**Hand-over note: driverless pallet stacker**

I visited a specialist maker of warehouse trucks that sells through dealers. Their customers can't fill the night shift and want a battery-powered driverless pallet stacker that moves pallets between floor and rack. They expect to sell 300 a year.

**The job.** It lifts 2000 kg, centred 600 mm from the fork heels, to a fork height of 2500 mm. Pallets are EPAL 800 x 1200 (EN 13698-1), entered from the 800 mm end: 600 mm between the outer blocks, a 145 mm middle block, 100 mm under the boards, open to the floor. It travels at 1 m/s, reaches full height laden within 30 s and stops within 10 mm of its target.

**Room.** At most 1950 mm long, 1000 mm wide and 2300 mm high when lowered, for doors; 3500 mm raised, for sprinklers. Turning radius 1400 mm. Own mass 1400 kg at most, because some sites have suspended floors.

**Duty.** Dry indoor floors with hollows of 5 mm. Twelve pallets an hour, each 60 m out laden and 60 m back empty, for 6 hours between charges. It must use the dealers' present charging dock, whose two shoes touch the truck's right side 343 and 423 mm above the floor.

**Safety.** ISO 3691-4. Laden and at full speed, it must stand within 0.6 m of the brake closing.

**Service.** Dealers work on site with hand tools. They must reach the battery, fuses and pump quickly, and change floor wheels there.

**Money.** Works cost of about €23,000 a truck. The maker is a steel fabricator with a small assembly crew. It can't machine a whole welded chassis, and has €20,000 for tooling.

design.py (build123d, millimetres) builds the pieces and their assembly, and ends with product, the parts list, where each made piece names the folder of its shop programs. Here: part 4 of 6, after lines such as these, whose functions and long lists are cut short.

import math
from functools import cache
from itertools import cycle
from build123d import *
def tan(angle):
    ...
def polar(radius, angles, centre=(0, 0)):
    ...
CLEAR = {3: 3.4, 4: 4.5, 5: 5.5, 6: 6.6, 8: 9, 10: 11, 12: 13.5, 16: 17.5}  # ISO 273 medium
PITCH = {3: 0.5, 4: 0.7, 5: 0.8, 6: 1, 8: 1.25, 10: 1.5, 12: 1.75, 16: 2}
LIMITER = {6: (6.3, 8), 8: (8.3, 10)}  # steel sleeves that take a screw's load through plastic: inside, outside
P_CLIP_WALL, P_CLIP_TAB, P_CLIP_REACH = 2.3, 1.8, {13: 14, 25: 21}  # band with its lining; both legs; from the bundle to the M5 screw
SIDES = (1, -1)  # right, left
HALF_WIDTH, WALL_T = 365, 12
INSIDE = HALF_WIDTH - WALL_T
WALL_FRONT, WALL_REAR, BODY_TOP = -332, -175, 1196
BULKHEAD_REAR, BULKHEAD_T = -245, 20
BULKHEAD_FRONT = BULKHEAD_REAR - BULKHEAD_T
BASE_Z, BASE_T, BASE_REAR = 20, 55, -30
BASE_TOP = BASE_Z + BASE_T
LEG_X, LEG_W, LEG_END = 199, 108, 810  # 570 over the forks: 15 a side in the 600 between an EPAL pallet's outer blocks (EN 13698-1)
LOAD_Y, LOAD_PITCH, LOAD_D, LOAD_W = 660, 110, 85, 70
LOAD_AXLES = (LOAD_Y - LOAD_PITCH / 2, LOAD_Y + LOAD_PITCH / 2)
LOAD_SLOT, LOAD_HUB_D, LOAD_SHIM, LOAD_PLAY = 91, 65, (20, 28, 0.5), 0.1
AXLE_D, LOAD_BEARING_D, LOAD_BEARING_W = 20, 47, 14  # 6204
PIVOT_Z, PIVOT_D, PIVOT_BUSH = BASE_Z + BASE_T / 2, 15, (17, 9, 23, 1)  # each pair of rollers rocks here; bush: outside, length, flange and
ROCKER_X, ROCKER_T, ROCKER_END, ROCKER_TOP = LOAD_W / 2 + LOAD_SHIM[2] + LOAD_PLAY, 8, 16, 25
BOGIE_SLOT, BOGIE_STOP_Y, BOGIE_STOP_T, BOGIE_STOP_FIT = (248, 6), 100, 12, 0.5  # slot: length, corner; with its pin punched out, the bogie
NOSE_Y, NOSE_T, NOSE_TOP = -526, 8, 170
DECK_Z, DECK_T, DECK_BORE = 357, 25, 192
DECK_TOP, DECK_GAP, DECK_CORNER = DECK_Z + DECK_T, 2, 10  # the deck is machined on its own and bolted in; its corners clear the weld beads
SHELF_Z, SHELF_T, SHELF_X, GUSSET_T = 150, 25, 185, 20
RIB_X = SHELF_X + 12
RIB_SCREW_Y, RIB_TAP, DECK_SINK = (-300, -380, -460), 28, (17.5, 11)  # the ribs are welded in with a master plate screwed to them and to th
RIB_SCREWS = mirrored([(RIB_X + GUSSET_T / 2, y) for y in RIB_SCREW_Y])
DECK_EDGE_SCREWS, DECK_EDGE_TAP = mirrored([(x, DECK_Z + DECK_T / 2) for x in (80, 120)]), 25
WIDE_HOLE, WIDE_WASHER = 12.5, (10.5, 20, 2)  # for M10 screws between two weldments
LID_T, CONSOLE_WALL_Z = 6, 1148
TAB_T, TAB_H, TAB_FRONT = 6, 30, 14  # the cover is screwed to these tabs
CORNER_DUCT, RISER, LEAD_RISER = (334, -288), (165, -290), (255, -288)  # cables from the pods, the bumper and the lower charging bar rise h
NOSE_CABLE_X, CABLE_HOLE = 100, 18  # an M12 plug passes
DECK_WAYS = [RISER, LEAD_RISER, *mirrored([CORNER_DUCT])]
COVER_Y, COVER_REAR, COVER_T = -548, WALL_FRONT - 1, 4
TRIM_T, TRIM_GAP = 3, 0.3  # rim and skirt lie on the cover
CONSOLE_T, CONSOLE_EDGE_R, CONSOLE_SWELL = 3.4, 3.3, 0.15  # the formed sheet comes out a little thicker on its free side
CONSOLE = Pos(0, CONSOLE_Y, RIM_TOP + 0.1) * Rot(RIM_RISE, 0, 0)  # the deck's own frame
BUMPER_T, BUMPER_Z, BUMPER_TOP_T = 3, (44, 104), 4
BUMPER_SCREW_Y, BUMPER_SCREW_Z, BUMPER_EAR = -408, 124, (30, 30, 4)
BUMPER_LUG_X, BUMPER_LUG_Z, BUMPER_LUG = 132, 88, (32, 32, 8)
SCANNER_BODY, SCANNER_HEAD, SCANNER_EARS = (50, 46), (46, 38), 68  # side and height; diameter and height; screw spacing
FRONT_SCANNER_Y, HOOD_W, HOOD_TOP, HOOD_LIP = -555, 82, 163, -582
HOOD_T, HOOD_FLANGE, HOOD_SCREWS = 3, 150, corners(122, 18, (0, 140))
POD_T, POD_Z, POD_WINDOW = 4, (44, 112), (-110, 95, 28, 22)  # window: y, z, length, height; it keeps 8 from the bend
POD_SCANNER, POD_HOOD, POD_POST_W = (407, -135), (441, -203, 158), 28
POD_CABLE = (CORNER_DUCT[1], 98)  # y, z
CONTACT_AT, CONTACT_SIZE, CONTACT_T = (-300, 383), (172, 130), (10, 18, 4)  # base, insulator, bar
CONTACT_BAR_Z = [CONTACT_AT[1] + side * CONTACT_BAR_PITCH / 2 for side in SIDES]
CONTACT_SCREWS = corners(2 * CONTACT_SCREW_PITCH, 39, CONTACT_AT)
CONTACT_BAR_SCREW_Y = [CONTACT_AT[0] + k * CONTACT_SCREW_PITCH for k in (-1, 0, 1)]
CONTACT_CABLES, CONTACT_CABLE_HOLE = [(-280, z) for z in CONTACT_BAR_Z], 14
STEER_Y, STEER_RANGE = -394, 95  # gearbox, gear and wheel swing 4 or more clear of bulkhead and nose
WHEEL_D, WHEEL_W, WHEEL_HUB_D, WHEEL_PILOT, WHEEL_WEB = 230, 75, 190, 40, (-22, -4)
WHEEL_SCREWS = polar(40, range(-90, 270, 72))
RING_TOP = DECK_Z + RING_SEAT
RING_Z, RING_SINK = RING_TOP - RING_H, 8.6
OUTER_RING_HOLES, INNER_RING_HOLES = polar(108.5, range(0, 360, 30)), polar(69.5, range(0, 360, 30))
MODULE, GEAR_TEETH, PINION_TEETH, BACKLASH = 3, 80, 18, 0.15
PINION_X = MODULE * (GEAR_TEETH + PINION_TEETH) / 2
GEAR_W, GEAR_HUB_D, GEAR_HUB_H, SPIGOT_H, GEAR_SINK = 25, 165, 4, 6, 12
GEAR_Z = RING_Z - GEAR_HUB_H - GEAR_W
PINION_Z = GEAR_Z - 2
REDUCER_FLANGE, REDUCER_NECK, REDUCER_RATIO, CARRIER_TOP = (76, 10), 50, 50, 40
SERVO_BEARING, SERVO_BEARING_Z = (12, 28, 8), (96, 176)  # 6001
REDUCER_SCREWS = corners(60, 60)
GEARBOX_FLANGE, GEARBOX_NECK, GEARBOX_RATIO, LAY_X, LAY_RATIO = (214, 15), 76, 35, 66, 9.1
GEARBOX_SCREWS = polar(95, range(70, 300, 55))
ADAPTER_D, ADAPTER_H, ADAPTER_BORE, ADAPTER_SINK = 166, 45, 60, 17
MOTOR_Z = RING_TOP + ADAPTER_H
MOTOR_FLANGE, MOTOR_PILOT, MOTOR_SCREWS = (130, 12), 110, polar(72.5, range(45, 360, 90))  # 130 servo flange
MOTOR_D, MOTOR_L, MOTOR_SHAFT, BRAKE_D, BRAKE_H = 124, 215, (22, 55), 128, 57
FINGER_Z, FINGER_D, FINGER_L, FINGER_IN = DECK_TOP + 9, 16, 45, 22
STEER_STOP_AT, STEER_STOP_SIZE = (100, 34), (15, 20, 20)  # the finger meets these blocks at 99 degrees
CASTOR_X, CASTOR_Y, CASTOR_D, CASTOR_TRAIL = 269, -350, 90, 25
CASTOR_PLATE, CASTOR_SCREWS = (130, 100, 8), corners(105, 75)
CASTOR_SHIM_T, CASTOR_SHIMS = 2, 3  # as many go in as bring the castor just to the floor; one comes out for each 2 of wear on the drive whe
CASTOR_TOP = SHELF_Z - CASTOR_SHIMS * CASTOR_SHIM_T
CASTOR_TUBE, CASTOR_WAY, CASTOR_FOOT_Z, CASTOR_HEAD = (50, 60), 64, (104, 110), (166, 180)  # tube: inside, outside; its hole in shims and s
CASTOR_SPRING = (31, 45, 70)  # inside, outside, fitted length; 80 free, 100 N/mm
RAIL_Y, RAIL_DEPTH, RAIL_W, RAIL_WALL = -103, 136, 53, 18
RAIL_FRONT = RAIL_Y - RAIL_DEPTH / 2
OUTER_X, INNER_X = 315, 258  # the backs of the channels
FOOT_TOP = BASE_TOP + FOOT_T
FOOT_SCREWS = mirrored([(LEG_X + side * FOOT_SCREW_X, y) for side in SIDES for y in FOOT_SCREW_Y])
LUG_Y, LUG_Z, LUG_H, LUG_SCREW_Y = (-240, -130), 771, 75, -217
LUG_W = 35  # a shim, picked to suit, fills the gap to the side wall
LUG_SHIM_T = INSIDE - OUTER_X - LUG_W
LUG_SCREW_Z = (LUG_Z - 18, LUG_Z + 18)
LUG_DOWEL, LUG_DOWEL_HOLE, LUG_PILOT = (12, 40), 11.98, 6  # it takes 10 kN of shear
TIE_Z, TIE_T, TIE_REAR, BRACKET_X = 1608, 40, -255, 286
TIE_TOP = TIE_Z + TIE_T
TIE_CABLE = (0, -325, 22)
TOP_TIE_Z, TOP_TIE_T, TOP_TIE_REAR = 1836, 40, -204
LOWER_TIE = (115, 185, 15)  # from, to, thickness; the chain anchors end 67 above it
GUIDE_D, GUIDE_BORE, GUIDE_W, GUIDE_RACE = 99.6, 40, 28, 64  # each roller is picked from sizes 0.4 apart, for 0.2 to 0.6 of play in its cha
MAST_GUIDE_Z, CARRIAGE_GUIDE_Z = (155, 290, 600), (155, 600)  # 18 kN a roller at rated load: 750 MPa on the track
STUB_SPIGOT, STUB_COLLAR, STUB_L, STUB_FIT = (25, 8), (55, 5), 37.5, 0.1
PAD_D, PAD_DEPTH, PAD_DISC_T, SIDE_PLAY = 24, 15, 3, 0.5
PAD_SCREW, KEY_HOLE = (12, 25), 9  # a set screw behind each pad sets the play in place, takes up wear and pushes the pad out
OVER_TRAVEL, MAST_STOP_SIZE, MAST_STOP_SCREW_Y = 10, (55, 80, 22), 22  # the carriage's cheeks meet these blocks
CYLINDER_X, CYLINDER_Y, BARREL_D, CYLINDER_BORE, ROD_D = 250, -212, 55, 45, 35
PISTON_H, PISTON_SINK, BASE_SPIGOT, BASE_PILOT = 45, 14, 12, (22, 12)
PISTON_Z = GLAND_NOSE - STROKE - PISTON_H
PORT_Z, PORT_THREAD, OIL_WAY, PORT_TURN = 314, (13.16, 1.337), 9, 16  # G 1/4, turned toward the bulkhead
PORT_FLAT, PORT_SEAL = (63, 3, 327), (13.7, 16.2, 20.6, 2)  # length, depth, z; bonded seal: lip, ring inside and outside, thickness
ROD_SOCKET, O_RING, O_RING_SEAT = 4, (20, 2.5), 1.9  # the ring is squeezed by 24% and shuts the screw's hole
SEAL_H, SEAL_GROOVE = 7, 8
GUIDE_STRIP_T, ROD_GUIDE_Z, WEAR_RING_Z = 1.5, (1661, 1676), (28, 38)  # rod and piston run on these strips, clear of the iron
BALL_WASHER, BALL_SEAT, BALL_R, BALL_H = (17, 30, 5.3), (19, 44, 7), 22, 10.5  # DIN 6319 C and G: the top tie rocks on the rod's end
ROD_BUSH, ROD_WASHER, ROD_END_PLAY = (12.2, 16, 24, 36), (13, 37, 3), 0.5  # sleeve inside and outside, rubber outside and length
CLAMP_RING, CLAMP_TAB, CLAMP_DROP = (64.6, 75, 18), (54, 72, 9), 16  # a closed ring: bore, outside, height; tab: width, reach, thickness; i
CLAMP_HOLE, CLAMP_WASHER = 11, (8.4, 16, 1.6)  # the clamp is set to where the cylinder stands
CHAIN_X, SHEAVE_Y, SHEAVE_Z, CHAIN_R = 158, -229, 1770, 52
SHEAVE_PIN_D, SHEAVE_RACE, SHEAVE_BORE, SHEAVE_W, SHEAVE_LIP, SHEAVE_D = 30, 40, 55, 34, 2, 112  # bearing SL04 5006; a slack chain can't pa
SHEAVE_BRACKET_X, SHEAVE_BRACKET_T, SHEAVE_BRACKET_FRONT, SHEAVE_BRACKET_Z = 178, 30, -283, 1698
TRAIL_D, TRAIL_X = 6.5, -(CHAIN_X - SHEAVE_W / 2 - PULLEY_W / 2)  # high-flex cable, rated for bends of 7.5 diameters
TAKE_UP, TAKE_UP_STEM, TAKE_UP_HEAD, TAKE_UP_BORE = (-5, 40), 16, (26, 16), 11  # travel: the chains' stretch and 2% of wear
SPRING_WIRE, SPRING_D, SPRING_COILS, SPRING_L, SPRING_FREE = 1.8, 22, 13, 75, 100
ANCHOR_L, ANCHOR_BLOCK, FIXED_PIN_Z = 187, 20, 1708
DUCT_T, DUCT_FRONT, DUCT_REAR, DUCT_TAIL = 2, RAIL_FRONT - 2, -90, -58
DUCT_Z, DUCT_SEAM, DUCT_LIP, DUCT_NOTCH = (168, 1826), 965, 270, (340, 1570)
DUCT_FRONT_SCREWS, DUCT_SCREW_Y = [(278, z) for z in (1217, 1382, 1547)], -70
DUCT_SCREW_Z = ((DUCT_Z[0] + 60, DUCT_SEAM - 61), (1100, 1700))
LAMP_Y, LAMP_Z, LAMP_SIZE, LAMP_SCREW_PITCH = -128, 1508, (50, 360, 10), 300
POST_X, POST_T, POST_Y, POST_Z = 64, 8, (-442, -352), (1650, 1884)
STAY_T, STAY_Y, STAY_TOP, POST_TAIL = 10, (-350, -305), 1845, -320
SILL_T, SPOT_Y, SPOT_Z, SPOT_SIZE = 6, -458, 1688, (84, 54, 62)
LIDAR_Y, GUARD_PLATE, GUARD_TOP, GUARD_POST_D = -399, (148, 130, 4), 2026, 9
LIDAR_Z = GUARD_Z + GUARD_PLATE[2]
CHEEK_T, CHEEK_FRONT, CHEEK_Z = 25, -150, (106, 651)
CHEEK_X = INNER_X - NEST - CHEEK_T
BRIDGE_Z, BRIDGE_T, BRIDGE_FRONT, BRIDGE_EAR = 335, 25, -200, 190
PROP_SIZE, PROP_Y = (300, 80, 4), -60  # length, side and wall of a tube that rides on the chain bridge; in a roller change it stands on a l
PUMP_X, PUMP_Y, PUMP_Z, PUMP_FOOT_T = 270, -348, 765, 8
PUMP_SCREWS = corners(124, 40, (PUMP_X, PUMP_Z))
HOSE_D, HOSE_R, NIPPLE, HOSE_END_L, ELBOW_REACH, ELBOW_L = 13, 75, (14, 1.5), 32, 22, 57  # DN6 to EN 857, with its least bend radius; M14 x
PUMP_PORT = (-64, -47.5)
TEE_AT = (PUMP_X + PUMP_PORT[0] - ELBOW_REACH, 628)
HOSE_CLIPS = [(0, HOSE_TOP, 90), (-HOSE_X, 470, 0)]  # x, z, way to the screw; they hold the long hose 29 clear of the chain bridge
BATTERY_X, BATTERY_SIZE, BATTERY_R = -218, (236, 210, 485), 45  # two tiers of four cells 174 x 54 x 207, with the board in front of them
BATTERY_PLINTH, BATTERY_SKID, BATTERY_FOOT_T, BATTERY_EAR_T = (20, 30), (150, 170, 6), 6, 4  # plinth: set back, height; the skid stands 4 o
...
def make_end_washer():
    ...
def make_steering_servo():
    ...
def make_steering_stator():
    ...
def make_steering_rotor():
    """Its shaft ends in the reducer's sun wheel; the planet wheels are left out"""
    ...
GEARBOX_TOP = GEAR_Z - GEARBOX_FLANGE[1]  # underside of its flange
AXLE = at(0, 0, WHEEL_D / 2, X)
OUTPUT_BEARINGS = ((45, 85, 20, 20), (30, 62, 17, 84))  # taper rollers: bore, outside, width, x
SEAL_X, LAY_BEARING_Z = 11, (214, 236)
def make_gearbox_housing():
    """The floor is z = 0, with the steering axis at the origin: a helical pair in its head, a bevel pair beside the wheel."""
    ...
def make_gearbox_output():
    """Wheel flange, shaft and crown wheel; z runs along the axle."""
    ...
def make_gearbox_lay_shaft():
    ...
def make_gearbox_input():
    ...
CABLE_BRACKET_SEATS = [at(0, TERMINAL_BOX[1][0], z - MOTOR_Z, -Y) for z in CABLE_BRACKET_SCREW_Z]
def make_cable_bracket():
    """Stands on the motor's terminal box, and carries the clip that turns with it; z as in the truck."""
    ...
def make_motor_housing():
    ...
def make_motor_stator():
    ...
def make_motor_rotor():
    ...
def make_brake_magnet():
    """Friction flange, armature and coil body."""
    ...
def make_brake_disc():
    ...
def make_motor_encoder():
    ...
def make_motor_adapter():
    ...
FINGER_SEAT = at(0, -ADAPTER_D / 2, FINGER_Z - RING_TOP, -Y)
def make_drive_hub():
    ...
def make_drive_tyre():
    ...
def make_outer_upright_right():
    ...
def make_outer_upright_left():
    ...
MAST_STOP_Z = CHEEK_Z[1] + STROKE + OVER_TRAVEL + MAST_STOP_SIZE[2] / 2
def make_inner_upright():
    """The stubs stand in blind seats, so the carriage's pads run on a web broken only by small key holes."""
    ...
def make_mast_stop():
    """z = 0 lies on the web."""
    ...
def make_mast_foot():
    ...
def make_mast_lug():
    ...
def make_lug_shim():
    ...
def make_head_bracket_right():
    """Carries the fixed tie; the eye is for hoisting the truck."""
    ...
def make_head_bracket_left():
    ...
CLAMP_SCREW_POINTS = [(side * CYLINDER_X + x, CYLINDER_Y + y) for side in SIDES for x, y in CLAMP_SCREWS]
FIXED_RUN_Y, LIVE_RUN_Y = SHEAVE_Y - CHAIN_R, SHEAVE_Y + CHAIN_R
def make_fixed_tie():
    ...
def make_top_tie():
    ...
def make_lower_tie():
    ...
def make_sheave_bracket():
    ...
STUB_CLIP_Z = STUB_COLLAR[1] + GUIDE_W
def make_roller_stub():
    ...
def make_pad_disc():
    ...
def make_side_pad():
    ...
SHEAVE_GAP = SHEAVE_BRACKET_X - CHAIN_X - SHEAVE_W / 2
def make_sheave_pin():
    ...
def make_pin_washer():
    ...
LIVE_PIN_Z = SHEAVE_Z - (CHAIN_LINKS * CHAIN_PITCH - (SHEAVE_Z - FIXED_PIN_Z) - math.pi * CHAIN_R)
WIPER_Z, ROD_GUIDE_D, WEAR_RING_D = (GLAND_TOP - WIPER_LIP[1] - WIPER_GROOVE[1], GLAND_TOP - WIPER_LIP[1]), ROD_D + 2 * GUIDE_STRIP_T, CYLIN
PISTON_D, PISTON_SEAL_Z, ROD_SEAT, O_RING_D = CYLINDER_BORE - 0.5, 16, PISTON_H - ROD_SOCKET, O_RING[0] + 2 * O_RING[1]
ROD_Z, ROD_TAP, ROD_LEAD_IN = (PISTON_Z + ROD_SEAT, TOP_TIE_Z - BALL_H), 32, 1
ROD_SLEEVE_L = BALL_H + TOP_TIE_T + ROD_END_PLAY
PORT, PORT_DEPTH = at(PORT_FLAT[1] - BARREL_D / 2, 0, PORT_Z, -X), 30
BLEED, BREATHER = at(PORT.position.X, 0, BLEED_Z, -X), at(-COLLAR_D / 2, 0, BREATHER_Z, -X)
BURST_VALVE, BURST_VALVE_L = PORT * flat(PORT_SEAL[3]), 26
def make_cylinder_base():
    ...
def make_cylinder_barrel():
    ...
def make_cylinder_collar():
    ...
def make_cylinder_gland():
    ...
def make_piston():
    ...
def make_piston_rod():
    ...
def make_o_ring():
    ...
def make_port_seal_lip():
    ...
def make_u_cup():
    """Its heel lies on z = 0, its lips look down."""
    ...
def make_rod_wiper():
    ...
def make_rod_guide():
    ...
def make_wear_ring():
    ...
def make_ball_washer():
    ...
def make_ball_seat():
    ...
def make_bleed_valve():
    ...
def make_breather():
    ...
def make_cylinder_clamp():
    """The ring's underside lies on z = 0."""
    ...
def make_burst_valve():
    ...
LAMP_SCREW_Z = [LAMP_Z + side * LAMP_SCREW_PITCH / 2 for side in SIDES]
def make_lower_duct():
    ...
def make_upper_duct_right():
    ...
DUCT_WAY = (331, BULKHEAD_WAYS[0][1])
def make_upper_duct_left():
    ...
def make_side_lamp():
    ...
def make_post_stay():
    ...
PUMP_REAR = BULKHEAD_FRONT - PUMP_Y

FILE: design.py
def make_pump_block():
    """Valve block with the gear pump under it; the origin is its middle."""
    with BuildPart() as valves:
        block(-48, 48, -55, PUMP_REAR, -35, 35)
        block(-75, 75, PUMP_REAR - PUMP_FOOT_T, PUMP_REAR, -33, 33)
        block(-26, 26, -30, 30, -110, -35)
        drum(14, TANK_Z[0] + 20, -110)  # suction pipe
        with Locations(at(-20, -55, 8, -Y)):
            Cylinder(18, 52, align=(Align.CENTER, Align.CENTER, Align.MIN))  # lowering valve
        with Locations(at(22, -55, 16, -Y), at(22, -55, -14, -Y)):
            Cylinder(10, 30, align=(Align.CENTER, Align.CENTER, Align.MIN))  # relief valve, pressure sensor
        with Locations(at(*PUMP_PORT, 0, X)):
            Cylinder(NIPPLE[0] / 2, 20, align=(Align.CENTER, Align.CENTER, Align.MIN))  # pressure port
        drill(CLEAR[8], PUMP_FOOT_T, [at(x - PUMP_X, PUMP_REAR, z - PUMP_Z, Y) for x, z in PUMP_SCREWS])
    return valves.part


def make_pump_motor():
    with BuildPart() as motor:
        turned([(0, 35), (96, 35), (128, 50), (128, 250), (116, 262), (0, 262)])
        block(-26, 26, -98, -58, 150, 215)  # motor contactor
        drum(10, 215, 228, [(side * 14, -80) for side in SIDES])
    return motor.part


def make_oil_tank():
    low, high = TANK_Z
    with BuildPart() as tank:
        extrude(flat(low) * rectangle(-74, 74, -74, 74, 24), high - low)
        fillet(tank.edges().group_by(Axis.Z)[0], 12)
        block(-54, -26, -92, -72, high - 60, high - 30)
        drum(28, high - 60, high - 16, [(-40, -92)])  # filler neck
        drum(34, high - 16, high, [(-40, -92)])  # breather cap
        extrude(flat(low + 6) * rectangle(-70, 70, -70, 70, 20), high - low - 10, mode=Mode.SUBTRACT)
        block(-26, 26, -30, 30, high - 4, high, Mode.SUBTRACT)
    return tank.part


TEE_ENDS = [at(0, 0, -TEE_STEM - TEE_NIPPLE, -Z), at(0, -28, 13, -Y), at(28, 0, 13, X)]  # from the pump, to the right and to the left cylinder


def make_hose_tee():
    """Bulkhead tee; its stem runs toward -z through the wall."""
    with BuildPart() as tee:
        block(-13, 13, -13, 13, 0, 26)
        drum(16, -TEE_STEM, 0)
        with Locations(*TEE_ENDS):
            Cylinder(NIPPLE[0] / 2, 16, align=(Align.CENTER, Align.CENTER, Align.MAX))
    return tee.part


def swivel_nut():
    """The nipple ends at z = 0."""
    hexagon(17, -10, 4)
    bore(NIPPLE[0], -10, 0)
    bore(6, 0, 4)


def make_hose_end():
    with BuildPart() as end:
        swivel_nut()
        turned([(6, 4), (17, 4, 1.5), (17, HOSE_END_L, 1), (6, HOSE_END_L)])
    return end.part


def make_hose_elbow():
    """The hose leaves toward +x."""
    bend = ELBOW_REACH - 4
    with BuildPart() as elbow:
        swivel_nut()
        with BuildSketch(flat(4)) as pipe:
            Circle(5)
            Circle(3, mode=Mode.SUBTRACT)
        revolve(pipe.sketch, Axis((bend, 0, 4), Y), 90)
        add(at(0, 0, ELBOW_REACH, X) * revolved([(6, bend), (10, bend), (10, ELBOW_L - 30), (17, ELBOW_L - 30, 1.5), (17, ELBOW_L, 1), (6, ELBOW_L)]))
    return elbow.part


def make_battery():
    """Cells and their management board in a steel case; its rear face lies on y = 0."""
    (width, depth, height), (back, plinth) = BATTERY_SIZE, BATTERY_PLINTH
    feet = [(x - BATTERY_X, y - BULKHEAD_FRONT) for x, y in BATTERY_SCREWS]
    ear_x, ear_z = BATTERY_EAR[0] - BATTERY_X, BATTERY_EAR[1] - DECK_TOP
    with BuildPart() as battery:
        for half, z0, z1 in ((width / 2 - back, 4, plinth), (width / 2, plinth, height)):
            extrude(flat(z0) * outline([(-half, 0, 4), (-half, -depth, BATTERY_R), (half, -depth, 4), (half, 0)]), z1 - z0)
        add(Pos(0, -depth / 2) * make_battery_skid(), mode=Mode.SUBTRACT)
        block(feet[0][0] - 13, feet[1][0] + 13, feet[0][1] - 12, 5 - depth, 0, BATTERY_FOOT_T)
        bore(CLEAR[8], 0, BATTERY_FOOT_T, feet)
        block(width / 2, ear_x + 11, -BATTERY_EAR_T, 0, ear_z - 20, ear_z + 20)
        drill(CLEAR[8], BATTERY_EAR_T, [at(ear_x, 0, ear_z, Y)])
        with BuildSketch(Plane.XZ.offset(depth)):  # two recessed grips
            with Locations((15, 0.3 * height), (15, 0.8 * height)):
                RectangleRounded(120, 32, 10)
        extrude(amount=-25, mode=Mode.SUBTRACT)
        with Locations(*[at(0, side * 75 - depth / 2, height + 12, Y) for side in SIDES]):  # two lifting eyes
            Cylinder(16, 6)
            Cylinder(9, 6, mode=Mode.SUBTRACT)
        for x, y, *size in BATTERY_PLUGS.values():
            with Locations((x - BATTERY_X, y - BULKHEAD_FRONT, height + PLUG_H / 2)):
                Box(*size, PLUG_H)
    return battery.part


def make_battery_skid():
    with BuildPart() as skid:
        Box(*BATTERY_SKID, align=(Align.CENTER, Align.CENTER, Align.MIN))
    return skid.part


def make_height_encoder():
    """Draw-wire encoder; z = 0 is the wall."""
    with BuildPart() as encoder:
        extrude(rectangle(-ENCODER_SCREW_X - 8, ENCODER_SCREW_X + 8, -12, 12, 4), 4)
        extrude(rectangle(-32, 32, -35, 35, 6), 62)
        with Locations(at(0, -35, WIRE_Y - BULKHEAD_REAR, -Y)):
            Cylinder(6, 24)  # wire outlet
        bore(CLEAR[5], 0, 4, [(side * ENCODER_SCREW_X, 0) for side in SIDES])
    return encoder.part


def make_fan_frame():
    """Its corners are solid, for long screws; it blows toward -z."""
    with BuildPart() as frame:
        add(slab(rectangle(-FAN_SIDE / 2, FAN_SIDE / 2, -FAN_SIDE / 2, FAN_SIDE / 2, 6), FAN_T, (FAN_BORE, [(0, 0)]), (CLEAR[4], FAN_HOLES)))
        with BuildSketch():
            Circle(FAN_HUB / 2)
            Rectangle(FAN_SIDE, 4)
            Rectangle(4, FAN_SIDE)
        extrude(amount=3.4)
        turned([(0, 3.4), (8, 3.4), (8, 12), (14, 12), (14, 16), (0, 16)])
    return frame.part


def make_fan_rotor():
    with BuildPart() as rotor:
        with Locations((0, 0, 14)), PolarLocations(FAN_BORE / 2 - 22, 7):
            Box(36, 26, 1.5, rotation=(38, 0, 0))
        drum(FAN_HUB, 3.8, FAN_T - 0.5)
        turned([(0, 3.8), (8.1, 3.8), (8.1, 11.95), (14.1, 11.95), (14.1, 16.05), (0, 16.05)], Mode.SUBTRACT)
    return rotor.part


def make_fan_guard():
    with BuildPart() as guard:
        with BuildSketch():
            for radius in range(FAN_BORE // 2, 10, -7):
                Circle(radius)
                Circle(radius - FAN_GUARD_T, mode=Mode.SUBTRACT)
            for angle in (45, -45):
                Rectangle(2 * math.hypot(*FAN_HOLES[0]), 2 * FAN_GUARD_T, rotation=angle)
            with Locations(*FAN_HOLES):
                Circle(4.5)
            pierce(CLEAR[4], FAN_HOLES)
        extrude(amount=FAN_GUARD_T)
    return guard.part


def module_ears(name):
    _, _, width, height, *_ = MODULES[name]
    return [(side * (width / 2 - 10), side * (height / 2 + MODULE_EAR)) for side in SIDES]


def module_screws():
    return [(MODULES[name][0] + x, MODULES[name][1] + z) for name in MODULES for x, z in module_ears(name)]


def module_sockets(name):
    """The place of each socket; many stand in two staggered rows."""
    _, _, width, height, *_, sockets = MODULES[name]
    rows = math.ceil(SOCKET_PITCH[0] * (len(sockets) + 1) / width)
    return {use: (width * ((k + rows) / (len(sockets) + 2 * rows - 1) - 0.5), height / 2 - 12 - SOCKET_PITCH[1] * (k % rows)) for k, use in enumerate(sockets)}


def make_module(name):
    """A bought electrical unit on the panel, with cooling fins, terminal studs and plug sockets on its front."""
    _, _, width, height, depth, fins, studs, sockets = MODULES[name]
    with BuildPart() as unit:
        extrude(rectangle(-width / 2, width / 2, -height / 2 - 2 * MODULE_EAR, height / 2 + 2 * MODULE_EAR, 3), MODULE_EAR_T)
        extrude(rectangle(-width / 2, width / 2, -height / 2, height / 2, 4), depth)
        bore(CLEAR[4], 0, MODULE_EAR_T, module_ears(name))
        if fins:
            with Locations((0, 0, depth)), GridLocations(width / (fins + 1), 0, fins, 1):
                Box(width / fins / 2.5, height / 3, MODULE_FIN, mode=Mode.SUBTRACT)
        if studs:
            drum(8, depth, depth + 12, [((k + 0.5 - studs / 2) * width / studs, 14 - height / 2) for k in range(studs)])
        if sockets:
            with Locations(*[(*spot, depth + SOCKET_SIZE[2]) for spot in module_sockets(name).values()]):
                Box(*SOCKET_SIZE[:2], SOCKET_SIZE[2] + MODULE_FIN, align=(Align.CENTER, Align.CENTER, Align.MAX))
    return unit.part


def make_panel():
    board = [(BOARD_AT[0] + x, BOARD_AT[1] + z) for x, z in BOARD_HOLES]
    return slab(outline(PANEL_OUTLINE), PANEL_T, (CLEAR[6], PANEL_SCREWS), (5, LOOM_SCREWS), (4, module_screws()), (3, board))


def make_cable_rail():
    """The signal loom is tied to its back, the pump leads to its front; the ties are left out"""
    with BuildSketch() as shape:
        add(outline(LOOM_OUTLINE))
        with Locations(*TIE_SLOTS):
            SlotOverall(*TIE_SLOT, mode=Mode.SUBTRACT)
    return slab(shape.sketch, PANEL_T, (CLEAR[5], LOOM_SCREWS), (5, [(RAIL_CLIP[0] + P_CLIP_REACH[BUNDLE_D], RAIL_CLIP[1])]))


def make_io_board():
    width, height, thickness = BOARD_SIZE
    return slab(rectangle(-width / 2, width / 2, -height / 2, height / 2), thickness, (3.2, BOARD_HOLES))


# ================================================================ places
STEER = Pos(0, STEER_Y)
WHEEL, MOTOR, PUMP = STEER * AXLE, STEER * flat(MOTOR_Z), Pos(PUMP_X, PUMP_Y, PUMP_Z)
REDUCER, PINION = Pos(PINION_X, STEER_Y, DECK_TOP), Pos(PINION_X, STEER_Y, PINION_Z) * Rot(0, 0, 180 / PINION_TEETH)
LOAD_ROLLERS = [at(side * LEG_X, y, LOAD_D / 2, X) for y in LOAD_AXLES for side in SIDES]
LOAD_BEARINGS = [place * flat(z) for z in (LOAD_SEAT, -LOAD_SEAT - LOAD_BEARING_W) for place in LOAD_ROLLERS]
LOAD_SHIMS = [place * flat(z) for z in (LOAD_W / 2, -LOAD_W / 2 - LOAD_SHIM[2]) for place in LOAD_ROLLERS]
BOGIES = pair(LEG_X, LOAD_Y, PIVOT_Z)
CASTORS = pair(CASTOR_X, CASTOR_Y)
SCANNERS = [Pos(0, FRONT_SCANNER_Y, BUMPER_Z[1]), *[place * Rot(0, 0, 90) for place in pair(*POD_SCANNER, POD_Z[1])]]
CONTACT_X = [HALF_WIDTH + sum(CONTACT_T[:k]) for k in range(4)]
STUBS = [place for x, heights in ((INNER_X, MAST_GUIDE_Z), (CHEEK_X + CHEEK_T, CARRIAGE_GUIDE_Z)) for z in heights for place in outward(x, RAIL_Y, z)]
CYLINDERS = pair(CYLINDER_X, CYLINDER_Y)
CYLINDER_BASES = [CYLINDERS[0] * Rot(0, 0, PORT_TURN), CYLINDERS[1] * Rot(0, 0, 180 - PORT_TURN)]
ROD_ENDS = pair(CYLINDER_X, CYLINDER_Y, ROD_Z[1])
TEE = at(TEE_AT[0], BULKHEAD_REAR, TEE_AT[1], Y) * Rot(0, 0, 225)
ELBOWS = [PUMP * at(*PUMP_PORT, 0, -X) * Rot(0, 0, 90), *[place * BURST_VALVE * flat(BURST_VALVE_L) * Rot(0, 0, -90) for place in CYLINDER_BASES]]
CLIPS = [at(x, BULKHEAD_REAR, z, Y) * Rot(0, 0, -way) for x, z, way in HOSE_CLIPS]
MAST_STOPS = inward(INNER_X - RAIL_WALL, RAIL_Y, MAST_STOP_Z)
TENSIONER = Pos(TRAIL_X, LIVE_RUN_Y, BRIDGE_Z - SPRING_L)
PROP = Pos(0, PROP_Y, BRIDGE_Z + BRIDGE_T)
BUNDLE_CLIPS = [at(RAIL_CLIP[0], BUNDLE_Y - PANEL_T, RAIL_CLIP[1], -Y), STEER * at(MOTOR_CLIP[0], CABLE_BRACKET_PATH[-1][0], MOTOR_CLIP[1], Y)]
CLAMP_TOP = TIE_TOP + CLAMP_TAB[2]
SHEAVES = inward(SHEAVE_BRACKET_X, SHEAVE_Y, SHEAVE_Z)
ANCHOR_SEATS = [(side * CHAIN_X, y, pin, top, top - thickness) for y, pin, top, thickness in ((FIXED_RUN_Y, FIXED_PIN_Z, TIE_TOP, TIE_T), (LIVE_RUN_Y, LIVE_PIN_Z, BRIDGE_Z + BRIDGE_T, BRIDGE_T)) for side in SIDES]
LIDAR, SPOT = Pos(0, LIDAR_Y, LIDAR_Z), facing(SPOT_Y) * Pos(0, SPOT_Z)
PANEL, BOARD = facing(PANEL_FRONT), facing(PANEL_FRONT - BOARD_STANDOFF) * Pos(BOARD_AT)
STOPS = [CONSOLE * stop_seat(side) * flat(CONSOLE_SWELL) for side in SIDES]
SWITCHES = [CONSOLE * seat * flat(CONSOLE_SWELL) for seat in SWITCH_SEATS]
DOWN = Rot(180, 0, 0)
FAN = facing(BULKHEAD_FRONT) * Pos(FAN_AT)
COVER_SLEEVE_L = COVER_T + TRIM_GAP
RIM_SLEEVE_L, RIM_SLEEVE_Z = COVER_SLEEVE_L + TRIM_T + 0.2, -COVER_T - 0.1
COVER_WASHERS = cover_seats(TRIM_GAP + TRIM_T)[:2] + cover_seats(TRIM_GAP)[2:]  # the lowest pair lies on the skirt
DECK_SCREW_SEAT = 3.15  # the deck's apron lies this far outside the cover's neck


def spots(points, z=0):
    return [Pos(*point, z) for point in points]


def on_panel(name):
    return PANEL * Pos(MODULES[name][:2])


# ================================================================ words of the parts list
S355, S235, C45, ALUMINIUM = "structural steel S355", "mild steel S235", "steel C45", "aluminium 6061-T6"
GREY_PAINT, BLACK_PAINT, BLACKENED, BLACK_PLASTIC = "#464648 paint", "#222224 paint", "blackened steel", "#232325 plastic"
UP, BELOW, RIGHT, LEFT, REAR, FRONT = [0, 0, 1], [0, 0, -1], [1, 0, 0], [-1, 0, 0], [0, 1, 0], [0, -1, 0]


def made(material, finish, *names, **more):
    return {name: {"folder": name.lower().replace(" ", "_"), "material": material, "finish": finish, **more} for name in names}


def standard(finish, sizes):
    return {name: {"bought": size, "finish": finish} for name, size in sizes.items()}


def unit(sold_as, *parts, **more):
    """A bought unit; each part is (name, material, finish, grams, *threads)."""
    return {name: {"bought": sold_as, "material": material, "finish": finish, "grams": grams, **more, **({"threads": threads} if threads else {})} for name, material, finish, grams, *threads in parts}


def thread(d, start, end, pitch=None, male=False):
    return {"male": male, "d": d, "pitch": pitch or PITCH[d], "from": list(start), "to": list(end)}


def tapped(d, points, z0, z1, pitch=None):
    return [thread(d, (*point, z0), (*point, z1), pitch) for point in points]


def stud(d, z0, z1, pitch=None):
    return thread(d, (0, 0, z0), (0, 0, z1), pitch, True)


def one(*names):
    return [f"{name}-1" for name in names]


def two(*names):
    return [copy for name in names for copy in many(name, 2)]


def many(name, count):
    return [f"{name}-{k + 1}" for k in range(count)]


def nth(k, *names):
    return [f"{name}-{k + 1}" for name in names]


def join(how, firsts, *seconds):
    """Joins each of the firsts to its partner in each list of seconds; a shorter list goes round again."""
    return [[a, b, how] for partners in seconds for a, b in zip(firsts, cycle(partners))]


def hinge(name, on, place, axis, **more):
    return {"name": name, "type": "hinge", "on": on, "moves": name, "at": list(place.position), "axis": axis, **more}


def put(copies, way=None, travel=None, *then):
    """One step of the assembly; then: further moves, on the way out."""
    if then:
        return {"put": copies, "path": [list(Vector(way) * travel), *map(list, then)]}
    return {"put": copies, "from": list(way), "travel": travel} if way else {"put": copies}


def put_sides(copies, travel, outside=1):
    """Right and left copies take turns in the list; they come from outside, or with -1 from the middle."""
    return [put(copies[k::2], X * (side * outside), travel) for k, side in enumerate(SIDES)]


def put_along(copies, places, travel):
    return [put([copy], Plane(place).z_dir * math.copysign(1, travel), abs(travel)) for copy, place in zip(copies, places)]


def group(name, *steps):
    return {"group": name, "steps": list(steps)}


def cable(d, *route, finish="black rubber"):
    """Runs through corners (body, x, y, z, radius). The body is the frame if left out, the radius four diameters at most."""
    route = [p if isinstance(p[0], str) else ("frame", *p) for p in route]
    points = [Vector(*p[1:4]) for p in route]
    legs = [b - a for a, b in zip(points, points[1:])]
    room = [leg.length * (0.98 if k in (0, len(legs) - 1) else 0.5) for k, leg in enumerate(legs)]
    stations = [(route[0][0], points[0], legs[0])]
    for k, (before, after) in enumerate(zip(legs, legs[1:]), 1):
        radius = route[k][4] if len(route[k]) == 5 else 4 * d
        back = min(radius * tan(before.get_angle(after) / 2), room[k - 1], room[k])
        for leg, step in ((before, -back), (after, back)):
            point = points[k] + leg.normalized() * step
            if (point - stations[-1][1]).length > 0.5:
                stations.append((route[k][0], point, leg))
    return {"d": d, "finish": finish, "through": [[body, list(point), list(leg.normalized())] for body, point, leg in [*stations, (route[-1][0], points[-1], legs[-1])]]}


def terminal(name, k):
    x, z, width, height, depth, _, studs, _ = MODULES[name]
    return x + (k + 0.5 - studs / 2) * width / studs, PANEL_FRONT - depth - 12, z + 14 - height / 2


def socket(name, use):
    (x, z, _, _, depth, *_), (dx, dz) = MODULES[name], module_sockets(name)[use]
    return x + dx, PANEL_FRONT - depth - SOCKET_SIZE[2], z + dz


def safety(use):
    return socket("Safety controller", use)


def battery(use, dx=0):
    x, y, *_ = BATTERY_PLUGS[use]
    return x + dx, y, BATTERY_TOP + PLUG_H


def plug(name):
    return tuple((BOARD * Pos(*BOARD_PLUGS[name], BOARD_SIZE[2])).position)


def lane(k):
    """Signal cables lie in layers between the units and the cable rail."""
    return BUNDLE_Y + 4 + LOOM_PITCH * (LOOM_LANES - 1 - k % LOOM_LANES)


def leave(start, k, z=None):
    """Out of a socket to its layer, and there up or down to z."""
    x, _, height = start
    return [start, (x, lane(k), height), *([(x, lane(k), z)] if z else [])]


def loom_z(k):
    return LOOM_Z + LOOM_PITCH * (k // LOOM_LANES)


def loom(k, x, end):
    """From x along the cable rail, in the loom's place k, to a socket."""
    square = min(abs(x - end[0]), abs(loom_z(k) - end[2])) > 30
    return [(x, lane(k), loom_z(k)), *leave(end, k, loom_z(k) * square)[::-1]]


def patch(d, k, start, end, **more):
    first, *onward = loom(k, start[0], end)
    return cable(d, *leave(start, k), *[first] * (abs(first[2] - start[2]) > 30 and abs(start[0] - end[0]) > 30), *onward, **more)


def over_panel(end, k):
    """Up behind the panel, over its top edge and down to a socket."""
    return [(end[0], BULKHEAD_FRONT - PANEL_STANDOFF / 2, z) for z in (LOOM_Z, PANEL_OVER)] + leave(end, k, PANEL_OVER)[::-1]


def to_duct(start, k, side, dx, dz):
    """Over the panel and through the bulkhead into a lamp duct; dx, dz: its place in the bundle."""
    (x, z), y = BULKHEAD_WAYS[0], PANEL_FRONT - 26 + dz + dx / 2
    return [*leave(start, k, PANEL_OVER), (start[0], y, PANEL_OVER), (side * x + dx, y, z + dz), (side * x + dx, BULKHEAD_REAR + 15, z + dz), (side * DUCT_WAY[0] + dx, DUCT_FRONT - 15, z + dz), (side * DUCT_WAY[0] + dx, LAMP_Y - 2 * dz, z + dz)]


def to_mast_head(start, k, dx, dz, y, *onward):
    """Up the left duct, forward to y, and on through (x, y) points under the fixed tie."""
    x, z = dx - DUCT_WAY[0], TIE_Z - 22 + dz
    return [*to_duct(start, k, -1, dx, dz), *[(*point, z) for point in ((x, LAMP_Y - 2 * dz), (x, y), *onward)]]


def over_sheave(x):
    return [("lift", x, y, SHEAVE_Z + CHAIN_R, CHAIN_R) for y in (FIXED_RUN_Y, LIVE_RUN_Y)]


def on(body, *points):
    return [(body, *point) for point in points]


def in_arch(radius, angle, low, knee):
    """One cable of the motor's bundle: from the height low up through the rail's clip, over the arch, and down through the motor's clip to the height knee."""
    dx, dy = polar(radius, [angle])[0]
    fixed, turning = ((place * flat(BUNDLE_D / 2 + P_CLIP_WALL)).position + Vector(side * dx, dy) for place, side in zip(BUNDLE_CLIPS, (-1, 1)))
    return [*[(fixed.X, fixed.Y, z) for z in (low, fixed.Z + 30)], *[(leg.X, ARCH_Y + dy, ARCH_TOP - dx, (fixed.X - turning.X) / 2) for leg in (fixed, turning)],
            *on("steering", *[(turning.X, turning.Y, z) for z in (turning.Z + 30, knee)])]


def to_terminal_box(x, y, knee):
    return on("steering", (x, STEER_Y + y, knee), (x, STEER_Y + y, MOTOR_Z + TERMINAL_BOX[2][1]))


def hose(start, *way):
    """Between the mouths of two end fittings, in bends of the least radius."""
    return cable(HOSE_D, tuple(start.position), *[(*corner, HOSE_R) for corner in way[:-1]], tuple(way[-1].position))


def under(place, *depths):
    return [tuple((place * flat(-depth)).position) for depth in depths]


if __name__ == "__main__":
    assembly = Compound(children=[
        flat(BASE_Z) * make_base_block(),  # Base block-1
        *[place * make_leg() for place in pair(LEG_X, 0, BASE_Z)],  # Leg
        *[place * Rot(0, 0, turn) * make_bogie_stop() for turn in (0, 180) for place in pair(LEG_X, LOAD_Y, BASE_TOP - BOGIE_STOP_T)],  # Bogie stop
        facing(BULKHEAD_REAR) * make_bulkhead(),  # Bulkhead-1
        beside(INSIDE, WALL_T)[0] * make_contact_wall(),  # Contact wall-1
        beside(INSIDE, WALL_T)[1] * make_side_wall(),  # Side wall-1
        Pos() * make_nose(),  # Nose-1
        *[place * make_castor_shelf() for place in handed(0, (SHELF_Z, SHELF_Z + SHELF_T))],  # Castor shelf
        *[place * make_deck_rib() for place in beside(RIB_X, GUSSET_T)],  # Deck rib
        flat(DECK_Z) * make_drive_deck(),  # Drive deck-1
        *[spot * cap_screw(10, 35) for spot in spots(RIB_SCREWS, DECK_TOP - DECK_SINK[1])],  # Rib screw
        *[at(x, BULKHEAD_REAR, z, Y) * sleeve(*WIDE_WASHER, 0.1) for x, z in DECK_EDGE_SCREWS],  # Bulkhead washer
        *[at(x, BULKHEAD_REAR + WIDE_WASHER[2], z, Y) * cap_screw(10, 40) for x, z in DECK_EDGE_SCREWS],  # Bulkhead screw
        *[STEER * place * make_steering_stop() for place in pair(*STEER_STOP_AT, DECK_TOP)],  # Steering stop
        *[spot * grommet(CABLE_HOLE, DECK_T) for spot in spots(DECK_WAYS, DECK_Z) + pair(*CORNER_DUCT, SHELF_Z)],  # Deck grommet
        *[facing(BULKHEAD_REAR) * spot * grommet(WAY_D, BULKHEAD_T) for spot in spots(BULKHEAD_WAYS)],  # Bulkhead grommet
        *[place * grommet(CABLE_HOLE, WALL_T) for place in outward(INSIDE, *POD_CABLE)],  # Wall grommet
        at(NOSE_CABLE_X, NOSE_Y, BUMPER_LUG_Z, Y) * grommet(CABLE_HOLE, NOSE_T),  # Nose grommet-1
        *[at(INSIDE, y, z, X) * grommet(CONTACT_CABLE_HOLE, WALL_T + CONTACT_T[0]) for y, z in CONTACT_CABLES],  # Lead grommet
        facing(WALL_FRONT + LID_T) * make_console_wall(),  # Console wall-1
        Pos() * make_lid(),  # Lid-1
        *[seat * Rot(0, 0, turn) * make_cover_tab() for seat, turn in zip(cover_seats(-COVER_T - TAB_T), cycle((0, 180)))],  # Cover tab
        Pos() * make_pod_wall_right(),  # Pod wall right-1
        Pos() * make_pod_wall_left(),  # Pod wall left-1
        *[place * make_pod_top() for place in handed(0, (POD_Z[1], POD_Z[1] + POD_T))],  # Pod top
        *[place * make_pod_hood() for place in handed(0, (POD_HOOD[2], POD_HOOD[2] + POD_T))],  # Pod hood
        *[place * facing(POD_HOOD[1] + POD_T) * make_pod_post() for place in pair(HALF_WIDTH + POD_POST_W / 2)],  # Pod post
        Pos() * make_scanner_hood(),  # Scanner hood-1
        *[at(x, NOSE_Y - HOOD_T, z, -Y) * button_screw(5, 10) for x, z in HOOD_SCREWS],  # Hood screw
        *[place * make_scanner() for place in SCANNERS],  # Safety scanner
        *[place * Pos(side * SCANNER_EARS / 2, 0, -4) * DOWN * cap_screw(4, 8) for place in SCANNERS for side in SIDES],  # Scanner screw

        Pos() * make_bumper_band(),  # Bumper band-1
        flat(BUMPER_Z[1]) * make_bumper_top(),  # Bumper top-1
        *[Pos(0, BUMPER_SCREW_Y) * place * make_bumper_ear() for place in beside(HALF_WIDTH, BUMPER_EAR[2])],  # Bumper ear
        *[place * facing(NOSE_Y) * make_bumper_lug() for place in pair(BUMPER_LUG_X)],  # Bumper lug
        Pos() * make_contact_edge(),  # Contact edge-1
        *[place * button_screw(8, 12) for place in outward(HALF_WIDTH + BUMPER_EAR[2], BUMPER_SCREW_Y, BUMPER_SCREW_Z)],  # Bumper side screw
        *[at(side * BUMPER_LUG_X, NOSE_Y + NOSE_T, BUMPER_LUG_Z, Y) * cap_screw(8, 16) for side in SIDES],  # Bumper front screw

        beside(CONTACT_X[0], 0)[0] * make_contact_base(),  # Contact base-1
        beside(CONTACT_X[1], 0)[0] * make_contact_block(),  # Contact block-1
        *[at(CONTACT_X[2], CONTACT_AT[0], z, X) * make_contact_bar() for z in CONTACT_BAR_Z],  # Contact bar
        *[at(CONTACT_X[1], y, z, X) * sleeve(*LIMITER[6], CONTACT_T[1], 0.1) for y, z in CONTACT_SCREWS],  # Contact block sleeve
        *[at(CONTACT_X[2], y, z, X) * button_screw(6, 25) for y, z in CONTACT_SCREWS],  # Contact block screw
        *[at(CONTACT_X[3], y, z, X) * sunk_screw(4, 16) for y in CONTACT_BAR_SCREW_Y for z in CONTACT_BAR_Z],  # Contact bar screw

        *[place * make_load_hub() for place in LOAD_ROLLERS],  # Load hub
        *[place * make_load_tyre() for place in LOAD_ROLLERS],  # Load tyre
        *[place * make_load_axle() for place in LOAD_ROLLERS],  # Load axle

        *[place * inner_ring(AXLE_D, 28.6, LOAD_BEARING_W) for place in LOAD_BEARINGS],  # Load bearing inner ring
        *[place * outer_ring(28.6, LOAD_BEARING_D, LOAD_BEARING_W) for place in LOAD_BEARINGS],  # Load bearing outer ring
        *[place * sleeve(*LOAD_SHIM, 0.05) for place in LOAD_SHIMS],  # Load shim
        *[bogie * place * make_bogie_rocker() for place in beside(ROCKER_X, ROCKER_T) for bogie in BOGIES],  # Bogie rocker
        *[bogie * place * make_bogie_bush() for place in outward(ROCKER_FACE, 0, 0) for bogie in BOGIES],  # Bogie bush
        *[bogie * at(0, 0, 0, X) * make_bogie_pin() for bogie in BOGIES],  # Bogie pin
        *[place * make_castor_mount() for place in CASTORS],  # Castor mount
        *[place * make_castor_plunger() for place in CASTORS],  # Castor plunger
        *[place * flat(CASTOR_HEAD[1]) * sleeve(*CASTOR_SPRING) for place in CASTORS],  # Castor spring
        *[place * flat(CASTOR_TOP + k * CASTOR_SHIM_T) * make_castor_shim() for k in range(CASTOR_SHIMS) for place in CASTORS],  # Castor shim
        *[place * make_castor_fork() for place in CASTORS],  # Castor fork
        *[place * at(0, CASTOR_TRAIL, CASTOR_D / 2, X) * make_castor_wheels() for place in CASTORS],  # Castor wheels
        *[place * spot * DOWN * cap_screw(10, 30) for place in CASTORS for spot in spots(CASTOR_SCREWS, CASTOR_TOP - CASTOR_PLATE[2])],  # Castor screw

        STEER * flat(RING_Z) * make_steering_outer_ring(),  # Steering outer ring-1
        STEER * flat(RING_Z) * make_steering_inner_ring(),  # Steering inner ring-1
        *[STEER * spot * DOWN * cap_screw(8, 35) for spot in spots(OUTER_RING_HOLES, RING_Z + RING_SINK)],  # Ring screw
        STEER * flat(GEAR_Z) * make_steering_gear(),  # Steering gear-1
        *[STEER * spot * DOWN * cap_screw(8, 35) for spot in spots(GEAR_SCREWS, GEAR_Z + GEAR_SINK)],  # Gear screw
        REDUCER * make_reducer(),  # Steering reducer-1
        REDUCER * make_steering_servo(),  # Steering servo-1
        REDUCER * make_steering_stator(),  # Steering stator-1
        REDUCER * make_steering_rotor(),  # Steering rotor-1
        *[REDUCER * flat(z) * sleeve(*SERVO_BEARING) for z in SERVO_BEARING_Z],  # Servo bearing
        REDUCER * Rot(0, 0, 180 / PINION_TEETH) * make_reducer_shaft(),  # Steering shaft-1
        *[REDUCER * spot * cap_screw(6, 25) for spot in spots(REDUCER_SCREWS, REDUCER_FLANGE[1])],  # Reducer screw
        PINION * make_steering_pinion(),  # Steering pinion-1
        PINION * make_key(),  # Pinion key-1
        PINION * flat(-END_WASHER_T) * make_end_washer(),  # End washer-1
        PINION * flat(-END_WASHER_T) * DOWN * cap_screw(6, 16),  # Pinion screw-1
        STEER * flat(RING_TOP) * make_motor_adapter(),  # Motor adapter-1
        STEER * flat(RING_TOP) * FINGER_SEAT * flat(-FINGER_IN) * dowel(FINGER_D, FINGER_L),  # Steering finger-1
        *[STEER * spot * cap_screw(8, 40) for spot in spots(ADAPTER_SCREWS, MOTOR_Z - ADAPTER_SINK)],  # Adapter screw

        STEER * make_gearbox_housing(),  # Gearbox housing-1
        STEER * make_gearbox_input(),  # Gearbox input shaft-1
        STEER * Pos(LAY_X, 0) * make_gearbox_lay_shaft(),  # Gearbox lay shaft-1
        WHEEL * make_gearbox_output(),  # Gearbox output shaft-1
        STEER * flat(GEAR_Z) * sleeve(35, 62, 14),  # Gearbox input bearing-1
        *[STEER * Pos(LAY_X, 0, z) * sleeve(20, 42, 12) for z in LAY_BEARING_Z],  # Gearbox lay bearing
        WHEEL * flat(OUTPUT_BEARINGS[0][3]) * sleeve(*OUTPUT_BEARINGS[0][:3]),  # Gearbox wheel bearing-1
        WHEEL * flat(OUTPUT_BEARINGS[1][3]) * sleeve(*OUTPUT_BEARINGS[1][:3]),  # Gearbox tail bearing-1
        WHEEL * flat(SEAL_X) * sleeve(45, 62, 8),  # Gearbox seal-1
        *[STEER * spot * DOWN * cap_screw(10, 35) for spot in spots(GEARBOX_SCREWS, GEARBOX_TOP)],  # Gearbox screw
        WHEEL * make_drive_hub(),  # Drive hub-1
        WHEEL * make_drive_tyre(),  # Drive tyre-1
        *[WHEEL * spot * DOWN * cap_screw(10, 30) for spot in spots(WHEEL_SCREWS, WHEEL_WEB[0])],  # Wheel screw
        MOTOR * make_motor_housing(),  # Traction motor housing-1
        MOTOR * make_motor_stator(),  # Traction stator-1
        MOTOR * make_motor_rotor(),  # Traction rotor-1
        MOTOR * flat(5) * sleeve(25, 52, 15),  # Motor front bearing-1
        MOTOR * flat(195) * sleeve(20, 47, 14),  # Motor tail bearing-1
        MOTOR * flat(MOTOR_L) * make_brake_magnet(),  # Brake magnet-1
        MOTOR * flat(MOTOR_L) * make_brake_disc(),  # Brake disc-1
        MOTOR * flat(MOTOR_L + BRAKE_H) * make_motor_encoder(),  # Motor encoder-1
        *[MOTOR * spot * cap_screw(8, 25) for spot in spots(MOTOR_SCREWS, MOTOR_FLANGE[1])],  # Motor screw
        STEER * make_cable_bracket(),  # Cable bracket-1
        *[MOTOR * seat * flat(CABLE_BRACKET_T) * button_screw(6, 12) for seat in CABLE_BRACKET_SEATS],  # Cable bracket screw

        flat(BASE_TOP) * make_mast_foot(),  # Mast foot-1
        Pos(OUTER_X, RAIL_Y) * make_outer_upright_right(),  # Outer upright right-1
        Pos(-OUTER_X, RAIL_Y) * make_outer_upright_left(),  # Outer upright left-1
        *[place * make_mast_lug() for place in handed(OUTER_X, (LUG_Z, LUG_Z))],  # Mast lug
        *[place * make_lug_shim() for place in beside(OUTER_X + LUG_W, LUG_SHIM_T)],  # Lug shim
        Pos() * make_head_bracket_right(),  # Head bracket right-1
        Pos() * make_head_bracket_left(),  # Head bracket left-1
        flat(TIE_Z) * make_fixed_tie(),  # Fixed tie-1
        Pos(*TIE_CABLE[:2], TIE_Z) * grommet(TIE_CABLE[2], TIE_T),  # Tie grommet-1
        *[place * make_cable_gland() for place in (Pos(TRAIL_X, FIXED_RUN_Y, TIE_TOP), TENSIONER * flat(-TAKE_UP_HEAD[1]) * DOWN)],  # Cable gland
        *[place * make_post_stay() for place in beside(POST_X - STAY_T, STAY_T)],  # Post stay
        *[spot * cap_screw(16, 50) for spot in spots(FOOT_SCREWS, FOOT_TOP)],  # Foot screw
        *[place * sleeve(*WIDE_WASHER, 0.1) for z in LUG_SCREW_Z for place in outward(HALF_WIDTH, LUG_SCREW_Y, z)],  # Lug washer
        *[place * button_screw(10, 35) for z in LUG_SCREW_Z for place in outward(HALF_WIDTH + WIDE_WASHER[2], LUG_SCREW_Y, z)],  # Lug screw
        *[place * dowel(*LUG_DOWEL) for place in inward(HALF_WIDTH, LUG_SCREW_Y, LUG_Z)],  # Lug dowel
        *[place * make_lower_duct() for place in handed(0, (0, DUCT_Z[0] + DUCT_SEAM - 1))],  # Lower duct
        Pos() * make_upper_duct_right(),  # Upper duct right-1
        Pos() * make_upper_duct_left(),  # Upper duct left-1
        *[place * button_screw(5, 10) for heights in DUCT_SCREW_Z for z in heights for place in outward(OUTER_X + DUCT_T, DUCT_SCREW_Y, z)],  # Duct side screw
        *[at(side * x, DUCT_FRONT, z, -Y) * button_screw(5, 10) for x, z in DUCT_FRONT_SCREWS for side in SIDES],  # Duct front screw
        *[at(side * DUCT_WAY[0], DUCT_FRONT, DUCT_WAY[1], Y) * grommet(WAY_D, DUCT_T) for side in SIDES],  # Duct grommet
        *[place * make_side_lamp() for place in outward(HALF_WIDTH, LAMP_Y, LAMP_Z)],  # Side lamp
        *[place * button_screw(4, 8) for z in LAMP_SCREW_Z for place in inward(HALF_WIDTH - DUCT_T, LAMP_Y, z)],  # Lamp screw

        *[place * make_cylinder_base() for place in CYLINDER_BASES],  # Cylinder base
        *[place * make_cylinder_barrel() for place in CYLINDERS],  # Cylinder barrel
        *[place * make_cylinder_collar() for place in CYLINDER_BASES],  # Cylinder collar
        *[place * make_cylinder_gland() for place in CYLINDERS],  # Cylinder gland
        *[place * flat(WIPER_Z[0]) * make_rod_wiper() for place in CYLINDERS],  # Rod wiper
        *[place * flat(ROD_GUIDE_Z[0] + 0.1) * make_rod_guide() for place in CYLINDERS],  # Rod guide
        *[place * BREATHER * make_breather() for place in CYLINDER_BASES],  # Breather
        *[place * BLEED * make_bleed_valve() for place in CYLINDER_BASES],  # Bleed valve
        *[place * PORT * sleeve(*PORT_SEAL[1:], 0.05) for place in CYLINDER_BASES],  # Port seal ring
        *[place * PORT * make_port_seal_lip() for place in CYLINDER_BASES],  # Port seal lip
        *[place * BURST_VALVE * make_burst_valve() for place in CYLINDER_BASES],  # Burst valve
        *[place * flat(PISTON_Z) * make_piston() for place in CYLINDERS],  # Piston
        *[place * flat(PISTON_Z + PISTON_SEAL_Z + SEAL_GROOVE) * make_u_cup() for place in CYLINDERS],  # Piston seal
        *[place * flat(PISTON_Z + WEAR_RING_Z[0] + 0.1) * make_wear_ring() for place in CYLINDERS],  # Wear ring
        *[place * flat(ROD_Z[0] - O_RING_SEAT / 2) * make_o_ring() for place in CYLINDERS],  # Piston O-ring
        *[place * make_piston_rod() for place in CYLINDERS],  # Piston rod
        *[place * flat(PISTON_Z + PISTON_SINK) * DOWN * cap_screw(12, 45) for place in CYLINDERS],  # Piston screw
        *[place * make_ball_washer() for place in ROD_ENDS],  # Ball washer
        *[place * make_ball_seat() for place in ROD_ENDS],  # Ball seat
        *[place * sleeve(*ROD_BUSH[:2], ROD_SLEEVE_L) for place in ROD_ENDS],  # Rod bush sleeve
        *[place * flat(BALL_H + (TOP_TIE_T - ROD_BUSH[3]) / 2) * sleeve(*ROD_BUSH[1:]) for place in ROD_ENDS],  # Rod bush rubber
        *[place * flat(ROD_SLEEVE_L) * sleeve(*ROD_WASHER, 0.1) for place in ROD_ENDS],  # Rod washer
        *[place * flat(ROD_SLEEVE_L + ROD_WASHER[2]) * cap_screw(12, 80) for place in ROD_ENDS],  # Rod screw
        *[place * flat(TIE_TOP - CLAMP_DROP) * make_cylinder_clamp() for place in CYLINDERS],  # Cylinder clamp
        *[spot * sleeve(*CLAMP_WASHER, 0.1) for spot in spots(CLAMP_SCREW_POINTS, CLAMP_TOP)],  # Clamp washer
        *[spot * cap_screw(8, 25) for spot in spots(CLAMP_SCREW_POINTS, CLAMP_TOP + CLAMP_WASHER[2])],  # Clamp screw

        *[Pos(side * INNER_X, RAIL_Y) * Rot(0, 0, 90 - 90 * side) * make_inner_upright() for side in SIDES],  # Inner upright
        flat(TOP_TIE_Z) * make_top_tie(),  # Top tie-1
        facing(RAIL_FRONT + LOWER_TIE[2]) * make_lower_tie(),  # Lower tie-1
        *[place * make_sheave_bracket() for place in beside(SHEAVE_BRACKET_X, SHEAVE_BRACKET_T)],  # Sheave bracket
        *[place * make_mast_stop() for place in MAST_STOPS],  # Mast stop
        *[place * Pos(side * MAST_STOP_SCREW_Y, 0, MAST_STOP_SIZE[0]) * cap_screw(10, 70) for side in SIDES for place in MAST_STOPS],  # Mast stop screw
        *[place * make_roller_stub() for place in STUBS],  # Roller stub
        *[place * flat(STUB_L - PAD_DEPTH - PAD_SCREW[1]) * DOWN * set_screw(*PAD_SCREW, 6) for place in STUBS],  # Pad screw
        *[place * flat(STUB_L - PAD_DEPTH) * make_pad_disc() for place in STUBS],  # Pad disc
        *[place * flat(STUB_L - PAD_DEPTH + PAD_DISC_T) * make_side_pad() for place in STUBS],  # Side pad
        *[place * flat(STUB_COLLAR[1]) * inner_ring(GUIDE_BORE, GUIDE_RACE, GUIDE_W) for place in STUBS],  # Guide roller inner ring
        *[place * flat(STUB_COLLAR[1]) * outer_ring(GUIDE_RACE, GUIDE_D, GUIDE_W, 2) for place in STUBS],  # Guide roller outer ring
        *[place * flat(STUB_CLIP_Z) * circlip(GUIDE_BORE) for place in STUBS],  # Roller circlip
        *[place * make_sheave_pin() for place in SHEAVES],  # Sheave pin
        *[place * make_pin_washer() for place in SHEAVES],  # Pin washer
        *[place * flat(SHEAVE_GAP) * inner_ring(SHEAVE_PIN_D, SHEAVE_RACE, SHEAVE_W) for place in SHEAVES],  # Sheave bearing inner ring
